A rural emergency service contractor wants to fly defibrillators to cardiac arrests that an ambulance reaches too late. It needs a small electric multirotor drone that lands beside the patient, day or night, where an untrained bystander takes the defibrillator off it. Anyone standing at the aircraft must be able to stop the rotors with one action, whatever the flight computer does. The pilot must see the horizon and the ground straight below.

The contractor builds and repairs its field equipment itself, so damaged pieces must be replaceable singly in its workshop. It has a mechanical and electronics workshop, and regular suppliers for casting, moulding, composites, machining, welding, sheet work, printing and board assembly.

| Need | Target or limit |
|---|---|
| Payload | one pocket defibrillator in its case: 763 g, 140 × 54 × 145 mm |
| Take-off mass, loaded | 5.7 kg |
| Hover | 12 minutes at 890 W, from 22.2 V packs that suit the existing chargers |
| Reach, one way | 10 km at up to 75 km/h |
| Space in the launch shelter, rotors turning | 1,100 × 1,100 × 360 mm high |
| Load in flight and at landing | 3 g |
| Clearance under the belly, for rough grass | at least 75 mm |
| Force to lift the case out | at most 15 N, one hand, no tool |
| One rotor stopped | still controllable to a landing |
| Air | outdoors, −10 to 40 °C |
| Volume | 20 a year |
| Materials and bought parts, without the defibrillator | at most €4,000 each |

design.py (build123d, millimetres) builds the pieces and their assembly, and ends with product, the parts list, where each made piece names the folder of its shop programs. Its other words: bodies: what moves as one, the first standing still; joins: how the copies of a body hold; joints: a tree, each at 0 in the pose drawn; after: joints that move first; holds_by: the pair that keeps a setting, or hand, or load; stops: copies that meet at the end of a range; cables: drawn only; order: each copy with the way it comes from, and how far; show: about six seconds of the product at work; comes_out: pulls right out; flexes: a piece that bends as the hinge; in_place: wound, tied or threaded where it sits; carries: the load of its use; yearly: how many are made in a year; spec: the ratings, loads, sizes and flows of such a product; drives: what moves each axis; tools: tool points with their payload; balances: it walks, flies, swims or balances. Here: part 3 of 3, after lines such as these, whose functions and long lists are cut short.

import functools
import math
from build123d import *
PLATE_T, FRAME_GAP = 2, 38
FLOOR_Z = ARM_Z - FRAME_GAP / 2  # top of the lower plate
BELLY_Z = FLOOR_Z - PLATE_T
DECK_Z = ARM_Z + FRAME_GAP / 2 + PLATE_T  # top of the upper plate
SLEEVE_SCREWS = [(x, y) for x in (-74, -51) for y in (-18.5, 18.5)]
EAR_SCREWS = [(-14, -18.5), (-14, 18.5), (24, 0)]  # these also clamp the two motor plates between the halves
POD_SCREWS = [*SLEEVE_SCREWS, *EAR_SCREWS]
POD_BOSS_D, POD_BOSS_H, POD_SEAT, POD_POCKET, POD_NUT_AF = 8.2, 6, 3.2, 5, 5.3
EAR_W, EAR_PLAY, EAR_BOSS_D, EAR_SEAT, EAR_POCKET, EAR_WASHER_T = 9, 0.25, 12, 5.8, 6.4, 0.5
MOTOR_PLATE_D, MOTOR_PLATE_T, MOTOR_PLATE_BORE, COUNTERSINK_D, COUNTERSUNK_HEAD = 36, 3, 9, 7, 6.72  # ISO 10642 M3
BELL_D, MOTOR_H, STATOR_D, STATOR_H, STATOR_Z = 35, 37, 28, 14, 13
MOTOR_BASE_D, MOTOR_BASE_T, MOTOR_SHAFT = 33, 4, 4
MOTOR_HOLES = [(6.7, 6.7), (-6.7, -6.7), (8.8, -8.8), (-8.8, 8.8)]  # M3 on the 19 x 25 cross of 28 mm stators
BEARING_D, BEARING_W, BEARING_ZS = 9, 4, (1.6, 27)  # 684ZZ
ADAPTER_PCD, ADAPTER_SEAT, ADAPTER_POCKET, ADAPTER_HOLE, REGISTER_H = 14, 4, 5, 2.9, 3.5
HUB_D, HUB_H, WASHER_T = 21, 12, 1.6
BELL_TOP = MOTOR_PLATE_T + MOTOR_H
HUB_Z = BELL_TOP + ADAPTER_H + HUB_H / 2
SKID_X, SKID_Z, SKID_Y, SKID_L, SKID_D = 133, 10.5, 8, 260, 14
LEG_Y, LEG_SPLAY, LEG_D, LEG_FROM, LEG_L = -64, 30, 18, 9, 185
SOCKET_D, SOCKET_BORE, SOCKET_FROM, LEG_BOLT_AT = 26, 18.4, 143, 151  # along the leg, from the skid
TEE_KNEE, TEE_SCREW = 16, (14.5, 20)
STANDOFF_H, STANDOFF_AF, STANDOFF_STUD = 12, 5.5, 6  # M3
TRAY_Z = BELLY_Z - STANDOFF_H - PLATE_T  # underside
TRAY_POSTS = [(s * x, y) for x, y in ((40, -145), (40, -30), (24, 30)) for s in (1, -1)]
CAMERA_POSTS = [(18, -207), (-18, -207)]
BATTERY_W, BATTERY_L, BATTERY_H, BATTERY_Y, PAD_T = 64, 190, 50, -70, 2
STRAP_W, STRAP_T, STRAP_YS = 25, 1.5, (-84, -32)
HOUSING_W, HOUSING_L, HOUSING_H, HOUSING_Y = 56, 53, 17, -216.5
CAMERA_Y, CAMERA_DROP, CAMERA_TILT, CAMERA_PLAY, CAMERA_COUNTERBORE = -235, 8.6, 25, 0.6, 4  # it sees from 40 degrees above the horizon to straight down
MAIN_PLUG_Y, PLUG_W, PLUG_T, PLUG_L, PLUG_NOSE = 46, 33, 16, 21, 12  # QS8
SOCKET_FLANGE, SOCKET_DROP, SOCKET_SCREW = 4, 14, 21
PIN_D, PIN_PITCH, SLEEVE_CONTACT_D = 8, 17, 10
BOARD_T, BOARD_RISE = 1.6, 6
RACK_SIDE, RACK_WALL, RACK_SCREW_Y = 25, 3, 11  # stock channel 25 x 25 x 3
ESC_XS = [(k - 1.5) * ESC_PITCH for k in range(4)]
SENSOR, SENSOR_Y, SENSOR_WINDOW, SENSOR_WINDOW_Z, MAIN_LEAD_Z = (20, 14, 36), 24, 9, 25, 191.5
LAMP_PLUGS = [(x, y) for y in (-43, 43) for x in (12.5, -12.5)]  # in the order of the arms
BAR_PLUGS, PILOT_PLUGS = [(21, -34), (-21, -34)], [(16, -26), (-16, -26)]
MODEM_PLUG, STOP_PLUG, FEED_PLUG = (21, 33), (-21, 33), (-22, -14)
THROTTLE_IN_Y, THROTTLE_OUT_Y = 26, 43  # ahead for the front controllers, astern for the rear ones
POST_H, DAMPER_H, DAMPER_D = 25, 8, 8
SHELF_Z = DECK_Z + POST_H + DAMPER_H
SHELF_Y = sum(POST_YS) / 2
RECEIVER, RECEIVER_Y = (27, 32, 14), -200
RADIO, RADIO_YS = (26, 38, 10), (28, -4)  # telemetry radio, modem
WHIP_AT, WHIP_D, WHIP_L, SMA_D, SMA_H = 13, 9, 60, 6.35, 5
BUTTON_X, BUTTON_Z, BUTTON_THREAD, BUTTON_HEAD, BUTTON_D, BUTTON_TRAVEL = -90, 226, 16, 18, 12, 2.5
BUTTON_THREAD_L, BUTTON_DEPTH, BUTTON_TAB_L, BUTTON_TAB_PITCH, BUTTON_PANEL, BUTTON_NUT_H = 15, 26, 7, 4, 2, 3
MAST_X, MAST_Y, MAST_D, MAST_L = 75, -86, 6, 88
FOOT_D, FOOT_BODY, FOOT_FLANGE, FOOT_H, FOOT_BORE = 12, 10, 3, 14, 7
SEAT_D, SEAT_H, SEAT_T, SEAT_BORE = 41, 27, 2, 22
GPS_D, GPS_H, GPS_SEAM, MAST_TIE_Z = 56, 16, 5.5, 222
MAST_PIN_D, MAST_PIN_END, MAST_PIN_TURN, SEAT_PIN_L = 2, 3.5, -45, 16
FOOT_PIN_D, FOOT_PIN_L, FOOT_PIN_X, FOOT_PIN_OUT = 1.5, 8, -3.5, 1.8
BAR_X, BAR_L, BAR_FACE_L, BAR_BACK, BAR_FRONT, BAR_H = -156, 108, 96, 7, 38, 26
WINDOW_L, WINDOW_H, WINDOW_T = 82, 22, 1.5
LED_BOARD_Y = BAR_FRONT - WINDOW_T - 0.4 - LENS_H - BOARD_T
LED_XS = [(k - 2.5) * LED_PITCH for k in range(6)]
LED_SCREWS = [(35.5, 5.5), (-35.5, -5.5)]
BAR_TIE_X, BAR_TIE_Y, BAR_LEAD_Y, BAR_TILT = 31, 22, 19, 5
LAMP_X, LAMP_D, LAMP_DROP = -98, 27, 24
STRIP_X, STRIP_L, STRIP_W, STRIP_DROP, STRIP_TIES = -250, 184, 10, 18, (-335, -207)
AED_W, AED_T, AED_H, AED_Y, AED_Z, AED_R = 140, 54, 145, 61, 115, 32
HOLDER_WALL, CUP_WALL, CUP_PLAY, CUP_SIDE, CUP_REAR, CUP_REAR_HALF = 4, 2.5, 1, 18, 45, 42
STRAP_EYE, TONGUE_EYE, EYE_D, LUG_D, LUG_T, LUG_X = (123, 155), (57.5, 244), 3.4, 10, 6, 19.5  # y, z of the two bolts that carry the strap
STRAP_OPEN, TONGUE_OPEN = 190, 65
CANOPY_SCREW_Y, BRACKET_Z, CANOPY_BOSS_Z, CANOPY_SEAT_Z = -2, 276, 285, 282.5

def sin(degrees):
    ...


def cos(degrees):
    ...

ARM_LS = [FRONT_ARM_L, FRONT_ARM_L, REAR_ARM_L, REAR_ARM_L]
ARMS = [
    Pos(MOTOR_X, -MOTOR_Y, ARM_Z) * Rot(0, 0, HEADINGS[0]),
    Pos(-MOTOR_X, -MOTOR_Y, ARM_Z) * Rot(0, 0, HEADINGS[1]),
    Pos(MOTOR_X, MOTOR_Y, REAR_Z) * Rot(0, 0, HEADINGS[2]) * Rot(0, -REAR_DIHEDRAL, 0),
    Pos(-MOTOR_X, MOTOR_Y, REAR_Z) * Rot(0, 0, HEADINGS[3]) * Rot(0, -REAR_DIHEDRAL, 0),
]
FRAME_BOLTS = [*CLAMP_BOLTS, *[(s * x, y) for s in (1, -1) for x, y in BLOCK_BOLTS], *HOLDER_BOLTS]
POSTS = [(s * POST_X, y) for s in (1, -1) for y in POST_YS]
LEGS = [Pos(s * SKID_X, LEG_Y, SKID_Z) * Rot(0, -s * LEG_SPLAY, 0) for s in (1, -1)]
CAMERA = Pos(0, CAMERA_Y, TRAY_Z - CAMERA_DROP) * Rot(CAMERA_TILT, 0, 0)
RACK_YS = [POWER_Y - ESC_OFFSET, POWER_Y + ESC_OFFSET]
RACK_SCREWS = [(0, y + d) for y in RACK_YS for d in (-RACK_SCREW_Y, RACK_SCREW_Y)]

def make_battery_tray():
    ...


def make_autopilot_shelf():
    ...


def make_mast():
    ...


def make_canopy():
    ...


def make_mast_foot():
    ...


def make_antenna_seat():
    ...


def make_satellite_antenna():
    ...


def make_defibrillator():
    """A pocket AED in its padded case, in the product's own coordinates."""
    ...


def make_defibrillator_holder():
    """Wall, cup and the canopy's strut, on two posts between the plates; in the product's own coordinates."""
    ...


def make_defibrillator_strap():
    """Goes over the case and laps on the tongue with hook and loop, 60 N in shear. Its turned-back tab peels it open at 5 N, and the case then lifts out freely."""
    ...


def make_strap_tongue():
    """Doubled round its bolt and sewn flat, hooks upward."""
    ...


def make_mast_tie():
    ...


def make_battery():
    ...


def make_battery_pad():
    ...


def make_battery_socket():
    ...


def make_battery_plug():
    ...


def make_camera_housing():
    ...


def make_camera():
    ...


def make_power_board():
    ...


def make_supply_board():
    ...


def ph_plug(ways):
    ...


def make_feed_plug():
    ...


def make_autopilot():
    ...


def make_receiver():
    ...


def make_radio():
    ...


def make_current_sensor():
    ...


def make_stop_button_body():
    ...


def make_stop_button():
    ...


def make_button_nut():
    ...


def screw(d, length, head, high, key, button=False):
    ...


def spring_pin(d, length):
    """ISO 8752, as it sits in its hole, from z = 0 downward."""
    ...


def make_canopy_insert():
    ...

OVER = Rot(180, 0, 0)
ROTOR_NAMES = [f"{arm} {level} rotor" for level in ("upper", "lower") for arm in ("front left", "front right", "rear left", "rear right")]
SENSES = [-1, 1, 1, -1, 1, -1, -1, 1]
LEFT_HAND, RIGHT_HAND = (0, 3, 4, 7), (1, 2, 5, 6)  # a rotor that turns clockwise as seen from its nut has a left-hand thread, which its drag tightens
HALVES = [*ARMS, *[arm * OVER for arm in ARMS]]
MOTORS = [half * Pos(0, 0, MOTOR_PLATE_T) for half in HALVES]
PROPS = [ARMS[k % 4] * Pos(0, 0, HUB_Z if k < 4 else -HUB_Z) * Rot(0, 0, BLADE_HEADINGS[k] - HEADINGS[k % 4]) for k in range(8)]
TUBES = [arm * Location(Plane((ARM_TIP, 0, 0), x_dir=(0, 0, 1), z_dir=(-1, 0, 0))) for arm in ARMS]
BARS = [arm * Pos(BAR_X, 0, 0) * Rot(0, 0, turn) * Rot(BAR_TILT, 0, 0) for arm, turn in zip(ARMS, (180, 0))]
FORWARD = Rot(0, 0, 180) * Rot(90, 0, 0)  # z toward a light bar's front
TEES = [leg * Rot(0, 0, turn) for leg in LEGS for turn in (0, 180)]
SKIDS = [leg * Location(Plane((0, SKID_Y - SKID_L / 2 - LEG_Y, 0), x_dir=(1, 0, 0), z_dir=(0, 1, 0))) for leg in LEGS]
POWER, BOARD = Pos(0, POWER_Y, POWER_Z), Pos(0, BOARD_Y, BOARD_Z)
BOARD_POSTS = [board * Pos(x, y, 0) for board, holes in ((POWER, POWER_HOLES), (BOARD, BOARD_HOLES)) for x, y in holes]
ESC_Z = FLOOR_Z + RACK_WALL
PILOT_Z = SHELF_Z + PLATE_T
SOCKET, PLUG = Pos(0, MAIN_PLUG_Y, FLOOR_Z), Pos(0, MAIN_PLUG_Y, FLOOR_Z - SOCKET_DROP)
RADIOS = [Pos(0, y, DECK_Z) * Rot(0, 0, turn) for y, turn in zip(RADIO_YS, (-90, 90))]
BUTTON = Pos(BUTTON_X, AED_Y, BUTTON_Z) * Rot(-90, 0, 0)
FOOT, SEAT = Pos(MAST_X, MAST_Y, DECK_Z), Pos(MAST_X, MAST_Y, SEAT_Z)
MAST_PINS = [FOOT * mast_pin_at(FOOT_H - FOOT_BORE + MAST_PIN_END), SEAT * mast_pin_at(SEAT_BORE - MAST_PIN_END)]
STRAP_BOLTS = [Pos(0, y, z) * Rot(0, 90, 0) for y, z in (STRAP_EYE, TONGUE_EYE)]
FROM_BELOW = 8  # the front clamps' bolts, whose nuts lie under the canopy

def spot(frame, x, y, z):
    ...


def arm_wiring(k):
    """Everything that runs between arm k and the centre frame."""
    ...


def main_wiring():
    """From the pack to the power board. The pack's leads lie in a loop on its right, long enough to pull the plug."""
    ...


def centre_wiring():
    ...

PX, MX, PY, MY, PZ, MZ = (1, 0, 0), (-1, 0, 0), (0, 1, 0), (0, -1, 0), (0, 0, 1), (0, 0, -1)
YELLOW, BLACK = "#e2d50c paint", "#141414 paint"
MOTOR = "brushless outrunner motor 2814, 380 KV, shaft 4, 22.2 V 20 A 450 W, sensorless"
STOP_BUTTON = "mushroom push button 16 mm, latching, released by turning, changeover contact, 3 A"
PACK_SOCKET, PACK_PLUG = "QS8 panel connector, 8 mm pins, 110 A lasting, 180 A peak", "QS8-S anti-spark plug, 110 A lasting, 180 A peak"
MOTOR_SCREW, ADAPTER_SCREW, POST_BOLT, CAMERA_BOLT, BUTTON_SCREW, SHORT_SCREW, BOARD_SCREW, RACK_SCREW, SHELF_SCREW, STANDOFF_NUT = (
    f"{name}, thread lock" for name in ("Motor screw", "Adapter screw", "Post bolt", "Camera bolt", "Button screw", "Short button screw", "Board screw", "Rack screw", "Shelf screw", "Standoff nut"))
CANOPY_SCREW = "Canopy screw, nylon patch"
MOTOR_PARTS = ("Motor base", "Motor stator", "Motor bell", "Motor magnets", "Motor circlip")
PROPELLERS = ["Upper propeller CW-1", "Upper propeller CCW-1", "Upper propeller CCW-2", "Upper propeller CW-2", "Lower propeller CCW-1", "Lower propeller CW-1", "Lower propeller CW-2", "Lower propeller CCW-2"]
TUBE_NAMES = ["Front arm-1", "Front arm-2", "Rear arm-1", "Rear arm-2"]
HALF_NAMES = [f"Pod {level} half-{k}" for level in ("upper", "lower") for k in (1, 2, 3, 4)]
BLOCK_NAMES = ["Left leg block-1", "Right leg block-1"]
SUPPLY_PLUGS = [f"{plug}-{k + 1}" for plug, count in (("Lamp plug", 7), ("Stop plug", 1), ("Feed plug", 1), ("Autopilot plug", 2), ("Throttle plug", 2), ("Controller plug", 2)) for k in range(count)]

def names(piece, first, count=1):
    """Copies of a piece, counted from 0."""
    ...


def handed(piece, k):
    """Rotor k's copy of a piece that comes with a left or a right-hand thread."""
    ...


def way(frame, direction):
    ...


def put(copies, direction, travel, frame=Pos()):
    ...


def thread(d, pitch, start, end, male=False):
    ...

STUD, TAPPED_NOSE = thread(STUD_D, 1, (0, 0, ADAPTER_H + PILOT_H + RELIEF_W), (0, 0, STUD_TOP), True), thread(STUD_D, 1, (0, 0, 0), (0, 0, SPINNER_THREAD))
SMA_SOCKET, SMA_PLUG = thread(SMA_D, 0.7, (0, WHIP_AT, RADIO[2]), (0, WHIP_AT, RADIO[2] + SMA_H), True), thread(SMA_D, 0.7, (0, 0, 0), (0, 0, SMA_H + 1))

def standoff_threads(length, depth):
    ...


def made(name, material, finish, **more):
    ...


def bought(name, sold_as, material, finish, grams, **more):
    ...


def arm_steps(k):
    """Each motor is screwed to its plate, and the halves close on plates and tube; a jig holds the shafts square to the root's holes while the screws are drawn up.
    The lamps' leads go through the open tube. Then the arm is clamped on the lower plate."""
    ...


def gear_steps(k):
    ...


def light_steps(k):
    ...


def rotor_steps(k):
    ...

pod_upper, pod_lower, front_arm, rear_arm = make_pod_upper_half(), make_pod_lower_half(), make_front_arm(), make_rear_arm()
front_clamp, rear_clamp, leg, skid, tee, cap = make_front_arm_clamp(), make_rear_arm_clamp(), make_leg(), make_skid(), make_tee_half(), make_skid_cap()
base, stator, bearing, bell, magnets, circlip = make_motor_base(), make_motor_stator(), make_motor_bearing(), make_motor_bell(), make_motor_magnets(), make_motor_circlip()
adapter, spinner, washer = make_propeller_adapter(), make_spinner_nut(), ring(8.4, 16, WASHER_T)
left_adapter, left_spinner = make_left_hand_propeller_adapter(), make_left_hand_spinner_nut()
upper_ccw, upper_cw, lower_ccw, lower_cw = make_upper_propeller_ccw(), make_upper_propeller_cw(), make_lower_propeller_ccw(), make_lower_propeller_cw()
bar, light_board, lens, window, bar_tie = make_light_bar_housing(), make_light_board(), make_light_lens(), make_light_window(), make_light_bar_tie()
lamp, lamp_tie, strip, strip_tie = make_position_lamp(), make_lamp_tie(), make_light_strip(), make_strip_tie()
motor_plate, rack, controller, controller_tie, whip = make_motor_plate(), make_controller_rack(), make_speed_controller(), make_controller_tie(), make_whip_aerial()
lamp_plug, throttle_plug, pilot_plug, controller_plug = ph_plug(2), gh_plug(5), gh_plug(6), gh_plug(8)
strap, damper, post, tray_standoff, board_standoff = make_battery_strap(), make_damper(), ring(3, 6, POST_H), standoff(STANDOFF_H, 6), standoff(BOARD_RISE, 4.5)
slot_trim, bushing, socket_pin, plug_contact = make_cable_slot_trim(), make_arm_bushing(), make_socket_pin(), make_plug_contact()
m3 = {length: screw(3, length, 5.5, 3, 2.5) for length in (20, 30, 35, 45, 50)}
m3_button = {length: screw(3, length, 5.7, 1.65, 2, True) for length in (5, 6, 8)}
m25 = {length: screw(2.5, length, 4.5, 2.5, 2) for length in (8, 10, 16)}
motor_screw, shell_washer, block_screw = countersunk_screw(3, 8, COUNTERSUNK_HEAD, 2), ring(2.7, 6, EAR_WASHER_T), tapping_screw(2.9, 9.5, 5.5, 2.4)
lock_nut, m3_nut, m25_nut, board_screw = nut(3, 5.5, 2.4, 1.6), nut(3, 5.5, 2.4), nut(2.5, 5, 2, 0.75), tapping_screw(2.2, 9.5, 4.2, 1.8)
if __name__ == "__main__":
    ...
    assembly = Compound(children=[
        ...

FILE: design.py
        *[t * front_arm for t in TUBES[:2]],  # Front arm
        *[t * rear_arm for t in TUBES[2:]],  # Rear arm
        *[t * Pos(0, 0, length) * bushing for t, length in zip(TUBES, ARM_LS)],  # Arm bushing
        *[h * pod_upper for h in HALVES[:4]],  # Pod upper half
        *[h * pod_lower for h in HALVES[4:]],  # Pod lower half
        *[a * Pos(x, y, POD_SEAT) * m25[10] for a in ARMS for x, y in SLEEVE_SCREWS],  # Shell screw
        *[a * Pos(x, y, EAR_SEAT) * shell_washer for a in ARMS for x, y in EAR_SCREWS],  # Shell washer
        *[a * Pos(x, y, EAR_SEAT + EAR_WASHER_T) * m25[16] for a in ARMS for x, y in EAR_SCREWS],  # Ear screw
        *[a * Pos(*at, -EAR_SEAT if at in EAR_SCREWS else -POD_SEAT) * OVER * m25_nut for a in ARMS for at in POD_SCREWS],  # Shell nut
        *[h * motor_plate for h in HALVES],  # Motor plate
        *[m * base for m in MOTORS],  # Motor base
        *[m * stator for m in MOTORS],  # Motor stator
        *[m * Pos(0, 0, z) * bearing for m in MOTORS for z in BEARING_ZS],  # Motor bearing
        *[m * bell for m in MOTORS],  # Motor bell
        *[m * magnets for m in MOTORS],  # Motor magnets
        *[m * Pos(0, 0, 0.92) * circlip for m in MOTORS],  # Motor circlip
        *[h * Pos(x, y, (COUNTERSINK_D - COUNTERSUNK_HEAD) / 2) * OVER * motor_screw for h in HALVES for x, y in MOTOR_HOLES],  # Motor screw, thread lock
        *[HALVES[k] * Pos(0, 0, BELL_TOP) * adapter for k in RIGHT_HAND],  # Propeller adapter
        *[HALVES[k] * Pos(0, 0, BELL_TOP) * left_adapter for k in LEFT_HAND],  # Left-hand propeller adapter
        *[h * Rot(0, 0, turn) * Pos(ADAPTER_PCD / 2, 0, BELL_TOP + ADAPTER_SEAT) * m25[8] for h in HALVES for turn in (0, 120, 240)],  # Adapter screw, thread lock
        *[PROPS[k] * upper_cw for k in (0, 3)],  # Upper propeller CW
        *[PROPS[k] * upper_ccw for k in (1, 2)],  # Upper propeller CCW
        *[PROPS[k] * lower_ccw for k in (4, 7)],  # Lower propeller CCW
        *[PROPS[k] * lower_cw for k in (5, 6)],  # Lower propeller CW
        *[h * Pos(0, 0, HUB_Z + HUB_H / 2) * washer for h in HALVES],  # Hub washer
        *[HALVES[k] * Pos(0, 0, HUB_Z + HUB_H / 2 + WASHER_T) * spinner for k in RIGHT_HAND],  # Spinner nut
        *[HALVES[k] * Pos(0, 0, HUB_Z + HUB_H / 2 + WASHER_T) * left_spinner for k in LEFT_HAND],  # Left-hand spinner nut
        *[g * Pos(0, 0, LEG_FROM) * leg for g in LEGS],  # Leg
        *[g * Pos(0, 0.5 - SOCKET_D / 2, LEG_BOLT_AT) * Rot(90, 0, 0) * m3[30] for g in LEGS],  # Leg bolt
        *[g * Pos(0, SOCKET_D / 2 - 0.5, LEG_BOLT_AT) * Rot(-90, 0, 0) * lock_nut for g in LEGS],  # Lock nut
        *[s * skid for s in SKIDS],  # Skid
        *[t * tee for t in TEES],  # Tee half
        *[t * Pos(POD_SEAT, -TEE_SCREW[0], TEE_SCREW[1]) * Rot(0, 90, 0) * m25[10] for t in TEES],  # Shell screw
        *[t * Pos(POD_SEAT, *TEE_SCREW) * Rot(0, 90, 0) * m25_nut for t in TEES],  # Shell nut
        *[s * end * cap for s in SKIDS for end in (OVER, Pos(0, 0, SKID_L))],  # Skid cap
        Pos(0, 0, TRAY_Z) * make_battery_tray(),  # Battery tray-1
        *[Pos(x, y, BELLY_Z) * OVER * tray_standoff for x, y in TRAY_POSTS + CAMERA_POSTS],  # Tray standoff
        *[Pos(x, y, FLOOR_Z) * m3_nut for x, y in TRAY_POSTS + CAMERA_POSTS],  # Standoff nut, thread lock
        *[Pos(x, y, TRAY_Z) * OVER * m3_button[6] for x, y in TRAY_POSTS],  # Short button screw, thread lock
        Pos(0, BATTERY_Y, TRAY_Z - PAD_T) * make_battery_pad(),  # Battery pad-1
        Pos(0, BATTERY_Y, TRAY_Z - PAD_T) * make_battery(),  # Battery-1
        *[Pos(0, y, TRAY_Z) * strap for y in STRAP_YS],  # Battery strap
        SOCKET * make_battery_socket(),  # Battery socket-1
        *[SOCKET * Pos(s * PIN_PITCH / 2, 0, SOCKET_FLANGE) * socket_pin for s in (1, -1)],  # Socket pin
        *[Pos(s * SOCKET_SCREW, MAIN_PLUG_Y, BELLY_Z) * OVER * m3_button[6] for s in (1, -1)],  # Short button screw, thread lock
        PLUG * make_battery_plug(),  # Battery plug-1
        *[PLUG * Pos(s * PIN_PITCH / 2, 0, PLUG_NOSE) * plug_contact for s in (1, -1)],  # Plug contact
        Pos(0, HOUSING_Y, TRAY_Z) * make_camera_housing(),  # Camera housing-1
        CAMERA * make_camera(),  # Camera-1
        *[Pos(x, y, TRAY_Z - HOUSING_H + CAMERA_COUNTERBORE) * OVER * m3[20] for x, y in CAMERA_POSTS],  # Camera bolt, thread lock
        *[Pos(0, y, FLOOR_Z) * Rot(90, 0, 0) * rack for y in RACK_YS],  # Controller rack
        *[Pos(x, y, BELLY_Z) * OVER * m3_button[5] for x, y in RACK_SCREWS],  # Rack screw, thread lock
        *[Pos(x, y, ESC_Z) * controller for y in RACK_YS for x in ESC_XS],  # Speed controller
        *[Pos(0, y, BELLY_Z) * Rot(0, 0, 90) * controller_tie for y in RACK_YS],  # Controller tie
        Pos(PIN_PITCH / 2, SENSOR_Y, FLOOR_Z) * make_current_sensor(),  # Current sensor-1
        POWER * make_power_board(),  # Power board-1
        BOARD * make_supply_board(),  # Supply board-1
        *[at * Pos(0, 0, -BOARD_RISE) * board_standoff for at in BOARD_POSTS],  # Board standoff
        *[at * Pos(0, 0, BOARD_T) * m3_button[5] for at in BOARD_POSTS],  # Board screw, thread lock
        *[at * Pos(0, 0, -BOARD_RISE - PLATE_T) * OVER * m3_nut for at in BOARD_POSTS],  # Standoff nut, thread lock
        *[BOARD * Pos(x, y, BOARD_T) * lamp_plug for x, y in (*LAMP_PLUGS, *BAR_PLUGS, MODEM_PLUG)],  # Lamp plug
        BOARD * Pos(*STOP_PLUG, BOARD_T) * ph_plug(3),  # Stop plug-1
        BOARD * Pos(*FEED_PLUG, BOARD_T) * Rot(0, 0, 90) * make_feed_plug(),  # Feed plug-1
        *[BOARD * Pos(x, y, BOARD_T) * pilot_plug for x, y in PILOT_PLUGS],  # Autopilot plug
        *[BOARD * Pos(0, end * THROTTLE_IN_Y, BOARD_T) * throttle_plug for end in (-1, 1)],  # Throttle plug
        *[BOARD * Pos(0, end * THROTTLE_OUT_Y, BOARD_T) * controller_plug for end in (-1, 1)],  # Controller plug
        *[Pos(x, y, DECK_Z) * post for x, y in POSTS],  # Shelf post
        *[Pos(x, y, DECK_Z + POST_H) * damper for x, y in POSTS],  # Damper
        Pos(0, SHELF_Y, SHELF_Z) * make_autopilot_shelf(),  # Autopilot shelf-1
        *[Pos(x, y, PILOT_Z) * m3_button[5] for x, y in POSTS],  # Shelf screw, thread lock
        Pos(0, SHELF_Y, PILOT_Z) * make_autopilot(),  # Autopilot-1
        Pos(0, RECEIVER_Y, DECK_Z) * make_receiver(),  # Receiver-1
        RADIOS[0] * make_radio(),  # Telemetry radio-1
        RADIOS[1] * make_radio(),  # Mobile modem-1
        *[radio * Pos(0, WHIP_AT, RADIO[2]) * whip for radio in RADIOS],  # Whip aerial
        BUTTON * make_stop_button_body(),  # Stop button body-1
        BUTTON * make_stop_button(),  # Stop button-1
        BUTTON * Pos(0, 0, BUTTON_PANEL - HOLDER_WALL) * make_button_nut(),  # Button nut-1
        FOOT * make_mast_foot(),  # Mast foot-1
        FOOT * Pos(FOOT_PIN_X, 0, FOOT_PIN_L - FOOT_PIN_OUT) * spring_pin(FOOT_PIN_D, FOOT_PIN_L),  # Foot pin-1
        FOOT * Pos(0, 0, -PLATE_T) * OVER * m3_button[8],  # Button screw, thread lock-1
        FOOT * Pos(0, 0, FOOT_H - FOOT_BORE) * Rot(0, 0, MAST_PIN_TURN) * make_mast(),  # Mast-1
        MAST_PINS[0] * Pos(0, 0, FOOT_BODY / 2) * spring_pin(MAST_PIN_D, FOOT_BODY),  # Mast pin-1
        MAST_PINS[1] * Pos(0, 0, SEAT_PIN_L / 2) * spring_pin(MAST_PIN_D, SEAT_PIN_L),  # Seat pin-1
        Pos(MAST_X, MAST_Y, MAST_TIE_Z) * Rot(0, 90, 0) * make_mast_tie(),  # Mast tie-1
        SEAT * make_antenna_seat(),  # Antenna seat-1
        SEAT * Pos(0, 0, SEAT_H) * make_satellite_antenna(),  # Satellite antenna-1
        *[b * bar for b in BARS],  # Light bar housing
        *[b * Pos(0, LED_BOARD_Y, 0) * FORWARD * light_board for b in BARS],  # Light board
        *[b * Pos(x, LED_BOARD_Y + BOARD_T, z) * FORWARD * board_screw for b in BARS for x, z in LED_SCREWS],  # Light board screw

        *[b * Pos(x, LED_BOARD_Y + BOARD_T, 0) * FORWARD * lens for b in BARS for x in LED_XS],  # Light lens
        *[b * Pos(0, BAR_FRONT - WINDOW_T, 0) * FORWARD * window for b in BARS],  # Light window
        *[b * Pos(s * BAR_TIE_X, 0, 0) * bar_tie for b in BARS for s in (1, -1)],  # Light bar tie
        *[a * Pos(LAMP_X, 0, 0) * lamp for a in ARMS],  # Position lamp
        *[a * Pos(LAMP_X, 0, 0) * Rot(0, 0, turn) * lamp_tie for a, turn in zip(ARMS, (180, 0, 180, 0))],  # Lamp tie
        *[a * Pos(STRIP_X, 0, 0) * strip for a in ARMS[2:]],  # Light strip
        *[a * Pos(x, 0, 0) * strip_tie for a in ARMS[2:] for x in STRIP_TIES],  # Strip tie
        Pos() * make_defibrillator_holder(),  # Defibrillator holder-1
        Pos() * make_defibrillator_strap(),  # Defibrillator strap-1
        Pos() * make_strap_tongue(),  # Strap tongue-1
        *[at * Pos(0, 0, LUG_X) * m3[45] for at in STRAP_BOLTS],  # Strap bolt
        *[at * Pos(0, 0, -LUG_X) * OVER * lock_nut for at in STRAP_BOLTS],  # Strap nut
        Pos() * make_defibrillator(),  # Defibrillator-1
        Pos(0, CANOPY_SCREW_Y, BRACKET_Z) * make_canopy_insert(),  # Canopy insert-1
        Pos() * make_canopy(),  # Canopy-1
        Pos(0, CANOPY_SCREW_Y, CANOPY_SEAT_Z) * screw(4, 16, 7.6, 2.2, 2.5, True),  # Canopy screw, nylon patch-1
    ])

product = {
    "name": "Defibrillator delivery drone",
    "yearly": 20,
    "balances": True,
    "pieces": {
        **made("Lower plate", "aluminium 6061-T6", "black anodised"),
        **made("Upper plate", "carbon fibre", "black plastic"),
        **made("Battery tray", "carbon fibre", "black plastic"),
        **made("Autopilot shelf", "carbon fibre", "black plastic"),
        **made("Motor plate", "aluminium 6061-T6", "black anodised"),
        **made("Front arm", "carbon fibre", "black plastic"),
        **made("Rear arm", "carbon fibre", "black plastic"),
        **made("Leg", "carbon fibre", "black plastic"),
        **made("Skid", "carbon fibre", "black plastic"),
        **made("Mast", "aluminium 7075-T6", "black anodised"),
        **made("Canopy", "PA12", YELLOW),
        **made("Pod upper half", "PA12", YELLOW),
        **made("Pod lower half", "PA12", YELLOW),
        **made("Tee half", "PA12", YELLOW),
        **made("Left leg block", "PA12", YELLOW),
        **made("Right leg block", "PA12", YELLOW),
        **made("Antenna seat", "PA12", YELLOW),
        **made("Defibrillator holder", "PA12", YELLOW),
        **made("Front arm clamp", "PA12", BLACK),
        **made("Rear arm clamp", "PA12", BLACK),
        **made("Light bar housing", "PA12", BLACK),
        **made("Camera housing", "PA12", BLACK),
        **made("Controller rack", "aluminium 6063-T6", "plain aluminium", threads=[thread(3, 0.5, (0, 0, s * RACK_SCREW_Y), (0, RACK_WALL, s * RACK_SCREW_Y)) for s in (1, -1)]),
        **made("Propeller adapter", "aluminium 6061-T6", "black anodised", threads=[STUD]),
        **made("Left-hand propeller adapter", "aluminium 6061-T6", "black anodised", threads=[STUD]),
        **made("Spinner nut", "aluminium 6061-T6", "black anodised", threads=[TAPPED_NOSE]),
        **made("Left-hand spinner nut", "aluminium 6061-T6", "black anodised", threads=[TAPPED_NOSE]),
        **made("Mast foot", "aluminium 6061-T6", "black anodised", threads=[thread(3, 0.5, (0, 0, 0), (0, 0, FOOT_H - FOOT_BORE))]),
        **made("Light window", "acrylic", "clear"),
        **made("Battery pad", "foam", "black rubber"),
        **made("Power board", "FR4", "green plastic"),
        **made("Supply board", "FR4", "green plastic"),
        **made("Light board", "FR4", "black plastic"),
        **bought("Motor base", MOTOR, "aluminium 7075", "black anodised", 13, threads=[thread(3, 0.5, (x, y, 0), (x, y, MOTOR_BASE_T)) for x, y in MOTOR_HOLES]),
        **bought("Motor stator", MOTOR, "copper on silicon steel", "copper", 50),
        **bought("Motor bearing", MOTOR, "bearing steel", "steel", 1),
        **bought("Motor bell", MOTOR, "aluminium and steel", "black anodised", 34, threads=[thread(2.5, 0.45, (ADAPTER_PCD / 2 * cos(a), ADAPTER_PCD / 2 * sin(a), MOTOR_H), (ADAPTER_PCD / 2 * cos(a), ADAPTER_PCD / 2 * sin(a), MOTOR_H - 5)) for a in (0, 120, 240)]),
        **bought("Motor magnets", MOTOR, "neodymium", "nickel", 16),
        **bought("Motor circlip", MOTOR, "spring steel", "blackened steel", 0.1),
        **bought("Upper propeller CW", "two-blade propeller 14 x 8, clockwise, bore 8", "PA6-GF30", "black plastic", 28),
        **bought("Upper propeller CCW", "two-blade propeller 14 x 8, anticlockwise, bore 8", "PA6-GF30", "black plastic", 28),
        **bought("Lower propeller CW", "two-blade propeller 13 x 8, clockwise, bore 8", "PA6-GF30", "black plastic", 24),
        **bought("Lower propeller CCW", "two-blade propeller 13 x 8, anticlockwise, bore 8", "PA6-GF30", "black plastic", 24),
        **bought("Speed controller", "brushless speed controller 40 A, 6S, lacquered, with a bare heat plate and bullet sockets", "circuit board", "black plastic", 20),
        **bought("Battery", "lithium polymer battery pack 6S 22.2 V 10 Ah 25 C, with protection board, thermistor and balance lead", "lithium polymer", "#26261f plastic", 1400),  # its balance lead isn't drawn
        **bought("Battery strap", "hook-and-loop battery strap 25 x 300", "fabric", "black fabric", 6, flexible=True),
        **bought("Socket pin", PACK_SOCKET, "brass", "gold", 6),
        **bought("Plug contact", PACK_PLUG, "brass", "gold", 9),
        **bought("Battery socket", PACK_SOCKET, "PA6", "black plastic", 6, threads=[thread(3, 0.5, (s * SOCKET_SCREW, 0, 0), (s * SOCKET_SCREW, 0, SOCKET_FLANGE)) for s in (1, -1)]),
        **bought("Battery plug", PACK_PLUG, "PA6", "black plastic", 9),
        **bought("Current sensor", "Hall current sensor 200 A, 5 V, with a 9 mm window", "ABS", "black plastic", 14),
        **bought("Lamp plug", "JST PH 2-way header with plug", "PA6", "white plastic", 0.3),
        **bought("Stop plug", "JST PH 3-way header with plug", "PA6", "white plastic", 0.4),
        **bought("Feed plug", "JST XA 3-way header with latching plug, 3 A", "PA6", "white plastic", 0.9),
        **bought("Autopilot plug", "JST GH 6-way header with latching plug", "PA6", "white plastic", 0.4),
        **bought("Throttle plug", "JST GH 5-way header with latching plug", "PA6", "white plastic", 0.4),
        **bought("Controller plug", "JST GH 8-way header with latching plug", "PA6", "white plastic", 0.5),
        **bought("Autopilot", "autopilot flight controller with two IMUs, barometer, buzzer and two power inputs, 5 V 2 W", "ABS", "dark grey plastic", 40),
        **bought("Receiver", "radio control receiver 2.4 GHz, 5 V", "ABS", "black plastic", 12),
        **bought("Telemetry radio", "telemetry radio 433 MHz, 5 V", "ABS", "blue plastic", 14, threads=[SMA_SOCKET]),
        **bought("Mobile modem", "LTE modem with video encoder, 12 V 4 W", "ABS", "grey plastic", 20, threads=[SMA_SOCKET]),
        **bought("Whip aerial", "helical whip aerial 433 MHz and LTE, 60 long, SMA plug", "ABS", "black plastic", 6, threads=[SMA_PLUG]),
        **bought("Light strip", "sealed LED strip 12 V 0.6 W, for 30 mm tube", "PC", "black plastic", 9),
        **bought("Satellite antenna", "GNSS antenna with receiver and compass, 56 mm, 5 V", "ABS", "black plastic", 30),
        **bought("Camera", "HD camera module with a fisheye lens, 130 degrees high, 12 V 1 W", "ABS", "black plastic", 14),
        **bought("Position lamp", "LED position lamp 12 V 0.5 W, for 30 mm tube", "PC", "#161212 plastic", 6),
        **bought("Light lens", "LED collimator lens 10 mm, metallised", "PC", "chrome", 0.4),
        **bought("Defibrillator", "pocket defibrillator in its padded case", "ABS", "#a00d16 plastic", 763),
        **bought("Defibrillator strap", "hook-and-loop strap 25 mm, loop side, with a sewn eye and a pull tab", "fabric", "black fabric", 6, flexible=True),
        **bought("Strap tongue", "hook-and-loop strap 25 mm, hook side, with a sewn eye", "fabric", "black fabric", 3, flexible=True),
        **bought("Skid cap", "rubber ball end for 14 mm tube", "rubber EPDM", "black rubber", 5),
        **bought("Arm bushing", "open push-in rubber bushing for a 28 mm bore", "rubber EPDM", "black rubber", 1.1),
        **bought("Cable slot trim", "rubber edge trim for a 2 mm panel, cut 133 long", "rubber EPDM", "black rubber", 1.6, flexible=True),
        **bought("Grommet", "thin-walled rubber grommet for a 10 mm hole, 10 x 8, 2 mm panel", "rubber EPDM", "black rubber", 0.4, flexible=True),
        **bought("Feed grommet", "thin-walled rubber grommet for a 14 mm hole, 14 x 12, 2 mm panel", "rubber EPDM", "black rubber", 0.6, flexible=True),
        **bought("Damper", "silicone gel damper 8 x 8 M3, 0.6 N/mm, stud and tapped hole", "silicone", "black rubber", 1.5, threads=[thread(3, 0.5, (0, 0, 0), (0, 0, -6), True), thread(3, 0.5, (0, 0, DAMPER_H), (0, 0, DAMPER_H - 4))]),  # its stud takes thread lock
        **bought("Shelf post", "aluminium round spacer M3 x 25, threaded, outside 6", "aluminium", "plain aluminium", 1.5, threads=[thread(3, 0.5, (0, 0, 0), (0, 0, POST_H))]),
        **bought("Board standoff", "male-female hexagon standoff M3 x 6 + 6, 5.5 across flats, brass", "brass", "nickel", 1.41, threads=standoff_threads(BOARD_RISE, 4.5)),
        **bought("Tray standoff", "male-female hexagon standoff M3 x 12 + 6, 5.5 across flats, brass", "brass", BLACK, 2.67, threads=standoff_threads(STANDOFF_H, 6)),
        **bought("Stop button body", STOP_BUTTON, "stainless steel 304", "stainless steel", 13.7, threads=[thread(BUTTON_THREAD, 1, (0, 0, 0), (0, 0, -BUTTON_THREAD_L), True)]),  # sealed, IP65; its tabs are sleeved
        **bought("Stop button", STOP_BUTTON, "PA6", "red plastic", 5),
        **bought("Button nut", STOP_BUTTON, "nickel brass", "nickel", 2.4, threads=[thread(BUTTON_THREAD, 1, (0, 0, -BUTTON_PANEL), (0, 0, -BUTTON_PANEL - BUTTON_NUT_H))]),
        **bought("Foot pin", "slotted spring pin ISO 8752 1.5 x 8, stainless", "stainless spring steel 301", "stainless steel", 0.07, flexible=True),
        **bought("Mast pin", "slotted spring pin ISO 8752 2 x 10, stainless", "stainless spring steel 301", "stainless steel", 0.15, flexible=True),
        **bought("Seat pin", "slotted spring pin ISO 8752 2 x 16, stainless", "stainless spring steel 301", "stainless steel", 0.23, flexible=True),
        **bought("Light bar tie", "cable tie 3.6 x 200, nylon, 180 N", "pa66", "black plastic", 1, flexible=True),
        **bought("Lamp tie", "cable tie 3.6 x 140, nylon, 180 N", "pa66", "black plastic", 0.7, flexible=True),
        **bought("Strip tie", "cable tie 3.6 x 140, nylon, 180 N", "pa66", "black plastic", 0.7, flexible=True),
        **bought("Controller tie", "cable tie 3.6 x 200, nylon, 180 N", "pa66", "black plastic", 1, flexible=True),
        **bought("Mast tie", "cable tie 2.5 x 100, nylon, 80 N", "pa66", "black plastic", 0.2, flexible=True),
        **{name: {"bought": size, "material": "stainless steel 304", "finish": "blackened steel"} for name, size in {  # A2, black oxide
            "Frame bolt": "ISO4762 M3x50", POST_BOLT: "ISO4762 M3x50", "Strap bolt": "ISO4762 M3x45", "Clamp screw": "ISO4762 M3x35", "Leg bolt": "ISO4762 M3x30", CAMERA_BOLT: "ISO4762 M3x20",
            "Ear screw": "ISO4762 M2.5x16", "Shell screw": "ISO4762 M2.5x10", ADAPTER_SCREW: "ISO4762 M2.5x8", MOTOR_SCREW: "ISO10642 M3x8",
            BUTTON_SCREW: "ISO7380 M3x8", SHORT_SCREW: "ISO7380 M3x6", BOARD_SCREW: "ISO7380 M3x5", RACK_SCREW: "ISO7380 M3x5", SHELF_SCREW: "ISO7380 M3x5", CANOPY_SCREW: "ISO7380 M4x16",
            "Block screw": "TAPPING 2.9x9.5", "Light board screw": "TAPPING 2.2x9.5", "Lock nut": "ISO10511 M3", "Clamp nut": "ISO10511 M3", "Strap nut": "ISO10511 M3", STANDOFF_NUT: "ISO4032 M3",
            "Shell nut": "ISO10511 M2.5", "Shell washer": "ISO7089 M2.5", "Hub washer": "ISO7089 M8"}.items()},
        "Canopy insert": {"bought": "INSERT M4x6"},
    },
    "bodies": {
        "frame": ["Lower plate-1"],
        **{name: [*[f"{part}-{k + 1}" for part in (*MOTOR_PARTS[2:], "Hub washer")], handed("Propeller adapter", k), handed("Spinner nut", k), *names(ADAPTER_SCREW, 3 * k, 3), PROPELLERS[k]] for k, name in enumerate(ROTOR_NAMES)},
        "defibrillator": ["Defibrillator-1"], "strap": ["Defibrillator strap-1"], "tongue": ["Strap tongue-1"], "stop button": ["Stop button-1"],
    },
    "joins": [
        *[[f"Arm bushing-{k + 1}", TUBE_NAMES[k], "press"] for k in range(4)],
        *[[f"Skid cap-{k + 1}", f"Skid-{k // 2 + 1}", "press"] for k in range(4)],
        *[[f"Light bar tie-{k + 1}", f"{held}-{k // 2 + 1}", "tie"] for k in range(4) for held in ("Front arm", "Light bar housing")],
        *[[f"Lamp tie-{k + 1}", held, "tie"] for k in range(4) for held in (TUBE_NAMES[k], f"Position lamp-{k + 1}")],
        *[[f"Strip tie-{k + 1}", f"{held}-{k // 2 + 1}", "tie"] for k in range(4) for held in ("Rear arm", "Light strip")],
        *[[f"Controller tie-{k + 1}", f"Speed controller-{4 * k + outer}", "tie"] for k in range(2) for outer in (1, 4)],  # each passes through the lower plate
        ["Mast tie-1", "Mast-1", "tie"],
        *[[f"Battery strap-{k + 1}", held, "tie"] for k in range(2) for held in ("Battery tray-1", "Battery-1")],  # hook and loop, opened at each change of pack
        *[[plug, "Supply board-1", "solder"] for plug in SUPPLY_PLUGS],  # each is a mated pair, of which the board's half is soldered
        *[[f"Light lens-{k + 1}", f"Light board-{k // 6 + 1}", "glue"] for k in range(12)],
        *[[f"Light window-{k}", f"Light bar housing-{k}", "glue"] for k in (1, 2)],  # neutral silicone, which also seals the leads' holes in housings and arms
        ["Mast-1", "Mast foot-1", "press"], ["Antenna seat-1", "Mast-1", "press"],  # reamed to a light press fit; the pins take pull and turning, and can be driven out
        ["Foot pin-1", "Mast foot-1", "press"], ["Mast pin-1", "Mast-1", "press"], ["Seat pin-1", "Mast-1", "press"],
        *[[f"Speed controller-{k + 1}", f"Controller rack-{k // 4 + 1}", "glue"] for k in range(8)],  # heat-conducting tape, which isn't drawn
        # These are stuck on with double-sided foam tape, which isn't drawn and peels off
        *[[unit, "Upper plate-1", "glue"] for unit in ("Receiver-1", "Telemetry radio-1", "Mobile modem-1")], ["Current sensor-1", "Lower plate-1", "glue"],
        ["Autopilot-1", "Autopilot shelf-1", "glue"], ["Camera-1", "Camera housing-1", "glue"], ["Battery pad-1", "Battery tray-1", "glue"], ["Satellite antenna-1", "Antenna seat-1", "glue"],
        ["Battery plug-1", "Battery socket-1", "press"],  # held by its sprung contacts, and pulled by hand to switch off
        ["Canopy insert-1", "Defibrillator holder-1", "press"],  # melted in, and held by its knurl
    ],
    "joints": [
        *[{"name": name, "type": "hinge", "on": "frame", "moves": name, "at": list(spot(MOTORS[k], 0, 0, MOTOR_H / 2)), "axis": way(ARMS[k % 4], PZ)} for k, name in enumerate(ROTOR_NAMES)],
        {"name": "stop", "type": "slide", "on": "frame", "moves": "stop button", "at": list(BUTTON.position), "axis": MY, "range": [0, BUTTON_TRAVEL]},
        # Strap and tongue are webbing, which bends open; shut, they are held by their hook and loop
        {"name": "open strap", "type": "hinge", "on": "frame", "moves": "strap", "at": [0, *STRAP_EYE], "axis": MX, "range": [0, STRAP_OPEN], "flexes": "Defibrillator strap-1", "holds_by": "hand"},
        {"name": "raise tongue", "type": "hinge", "on": "frame", "moves": "tongue", "at": [0, *TONGUE_EYE], "axis": PX, "range": [0, TONGUE_OPEN], "flexes": "Strap tongue-1", "holds_by": "hand", "after": {"open strap": STRAP_OPEN}},
        {"name": "lift out", "type": "slide", "on": "frame", "moves": "defibrillator", "at": [0, AED_Y + AED_T / 2, AED_Z], "axis": PZ, "range": [0, 180], "comes_out": True,
         "after": {"open strap": STRAP_OPEN, "raise tongue": TONGUE_OPEN}, "holds_by": "hand"},
    ],
    "stops": [{"joint": "lift out", "at": 0, "between": ["Defibrillator-1", "Defibrillator holder-1"]}],
    # 380 KV gives 0.025 N m an ampere in the windings: 12 A lasting, 20 A peak, 6,500 rpm under load. The pack gives that times the throttle.
    "drives": [{"joint": name, "by": [f"Motor stator-{k + 1}", f"Motor bell-{k + 1}"], "rated": 0.3, "peak": 0.5, "speed": 39000} for k, name in enumerate(ROTOR_NAMES)],
    "tools": [{"on": "Defibrillator holder-1", "at": [0, AED_Y + AED_T / 2, AED_Z], "payload_kg": 0.763}],
    # Rails: 22.2 V from the pack, through the QS8-S plug (110 A lasting, 180 A peak), 10 mm2 leads and the Hall sensor to the power board: 44 A in hover, 72 A lasting, 160 A at the most, for seconds.
    #   There each controller has its own 30 A fuse, so that a short stops one rotor and not eight; two 3 A fuses feed the supply board, by one latching plug, wired pin for pin: 1 first feed, 2 second feed, 3 ground.
    #   5 V 1.5 A twice, one from each feed, to the autopilot's two power inputs; through it the satellite antenna, receiver, telemetry radio and current sensor.
    #   12 V 1.5 A from the second feed, behind a fuse of its own: two light bars (switched by the board's timer), four position lamps, the rear two with their light strips, the modem, and through it the camera.
    # Each motor: three 1.5 mm2 phase wires inside its arm to its own 40 A controller; each controller: two 1.5 mm2 wires soldered to the power board, and a signal pair to the supply board.
    # No brakes or encoders: the controllers sense back EMF and brake electrically.
    # Stop: the autopilot's eight throttle lines pass through the supply board, where the latching button shorts them all to ground, whatever the autopilot does.
    #   The controllers then switch off, and start again only from zero throttle. In flight the pilot's cut-off acts on the autopilot.
    # Signal, light bar, feed and video leads have several cores, and each is drawn as one
    "cables": [*[cable for k in range(4) for cable in arm_wiring(k)], *main_wiring(), *centre_wiring()],
    # The power loom (socket, sensor, power board, controllers) is soldered on the bench and laid on the open lower plate; the phase wires are plugged in before the deck goes on.
    # Leads are fed through and plugged in as their pieces go on, and have no steps of their own
    "order": [
        {"put": ["Lower plate-1"]}, put("Grommet-1", PZ, 8),
        *[put(BLOCK_NAMES[k], PZ, 45, LEGS[k]) for k in range(2)], put(names("Block screw", 0, 4), MZ, 15),
        put(names("Tray standoff", 0, 8), MZ, 15), put(names(STANDOFF_NUT, 0, 8), PZ, 10), put(names("Board standoff", 0, 4), PZ, 10), put(names(STANDOFF_NUT, 8, 4), MZ, 10),
        put(names("Controller rack", 0, 2), PZ, 10), put(names(RACK_SCREW, 0, 4), MZ, 10),
        put("Power board-1", PZ, 30), put(names("Speed controller", 0, 8), PZ, 30), put("Current sensor-1", PZ, 30), put(["Battery socket-1", *names("Socket pin", 0, 2)], PZ, 25),
        put(names(BOARD_SCREW, 0, 4), PZ, 12), put(names(SHORT_SCREW, 6, 2), MZ, 12), {"put": names("Controller tie", 0, 2), "in_place": "tied"},
        *[step for k in range(4) for step in arm_steps(k)],
        {"group": "supply board", "steps": [{"put": ["Supply board-1"]}, put(SUPPLY_PLUGS, PZ, 10)]},
        {"group": "deck", "steps": [
            {"put": ["Upper plate-1"]}, put([*names("Cable slot trim", 0, 2), "Feed grommet-1"], PZ, 8),
            put(names("Board standoff", 4, 4), PZ, 10), put(names(STANDOFF_NUT, 12, 4), MZ, 10), put("@supply board", PZ, 30), put(names(BOARD_SCREW, 4, 4), PZ, 12)]},
        put("@deck", PZ, 30),
        {"group": "holder", "steps": [
            {"put": ["Defibrillator holder-1"]}, put("Canopy insert-1", PZ, 10), put(["Stop button body-1", "Stop button-1"], PY, 40), put("Button nut-1", MY, 35)]},
        put("@holder", PY, 70),
        put(names("Frame bolt", 0, FROM_BELOW), MZ, 55), put(names("Lock nut", 0, FROM_BELOW), PZ, 12),
        put(names("Frame bolt", FROM_BELOW, len(FRAME_BOLTS) - FROM_BELOW), PZ, 55), put(names("Lock nut", FROM_BELOW, len(FRAME_BOLTS) - FROM_BELOW), MZ, 12),
        put(names(POST_BOLT, 0, 4), MZ, 55), put(names("Shelf post", 0, 4), PZ, 15), put(names("Damper", 0, 4), PZ, 12),
        put("Autopilot shelf-1", PZ, 10), put(names(SHELF_SCREW, 0, 4), PZ, 12), put(["Autopilot-1", "Receiver-1"], PZ, 15),
        put(["Telemetry radio-1", "Mobile modem-1"], PZ, 3), put(names("Whip aerial", 0, 2), PZ, 10),
        {"group": "mast", "steps": [
            {"put": ["Mast foot-1"]}, put("Foot pin-1", MZ, 10), put("Mast-1", PZ, 15), put("Mast pin-1", PZ, 15, MAST_PINS[0]),
            put("Antenna seat-1", PZ, 25), put("Seat pin-1", PZ, 20, MAST_PINS[1]), put("Satellite antenna-1", PZ, 10)]},
        put("@mast", PZ, 10), put(names(BUTTON_SCREW, 0), MZ, 50), {"put": ["Mast tie-1"], "in_place": "tied"},
        *[step for k in range(2) for step in gear_steps(k)],
        {"group": "tray", "steps": [{"put": ["Battery tray-1"]}, put("Battery pad-1", MZ, 10)]},
        put("@tray", MZ, 20), put(names(SHORT_SCREW, 0, 6), MZ, 12),
        {"group": "camera", "steps": [{"put": ["Camera housing-1"]}, put("Camera-1", PY, 40, CAMERA)]},
        put("@camera", MZ, 15), put(names(CAMERA_BOLT, 0, 2), MZ, 30),
        *[step for k in range(2) for step in light_steps(k)],
        put("Defibrillator-1", PZ, 150), put("Strap tongue-1", PZ, 20), put("Defibrillator strap-1", PZ, 20), put(names("Strap bolt", 0, 2), PX, 50), put(names("Strap nut", 0, 2), MX, 10),
        {"put": ["Canopy-1"], "path": [[0, -30, 0], [0, 0, 14], [0, -300, 0]]}, put(names(CANOPY_SCREW, 0), PZ, 20),
        put("Battery-1", MZ, 20), {"put": names("Battery strap", 0, 2), "in_place": "threaded"}, put(["Battery plug-1", *names("Plug contact", 0, 2)], MZ, 15),
        *[step for k in range(8) for step in rotor_steps(k)],
    ],
    "show": [
        {"move": {name: 2160 * sense for name, sense in zip(ROTOR_NAMES, SENSES)}, "seconds": 3.5},
        {"light": True, "seconds": 0.5},
        {"move": {"stop": BUTTON_TRAVEL}, "seconds": 0.3},
        {"move": {"open strap": STRAP_OPEN}, "seconds": 0.7},
        {"move": {"raise tongue": TONGUE_OPEN}, "seconds": 0.3},
        {"move": {"lift out": 180}, "seconds": 1.2},
    ],
    "carries": [{"on": ["Defibrillator holder-1"], "newtons": 22}],  # the defibrillator at 3 g
    "spec": {
        "grams": 5700, "volts": 22.2, "watts": 890, "run_hours": 0.2, "use": "outdoor", "celsius": [-10, 40],
        "loads": [{"on": HALF_NAMES[k], "newtons": 42, "way": PZ, "at": list(MOTORS[k].position)} for k in (0, 2)],  # a quarter of the take-off weight at 3 g
    },
}
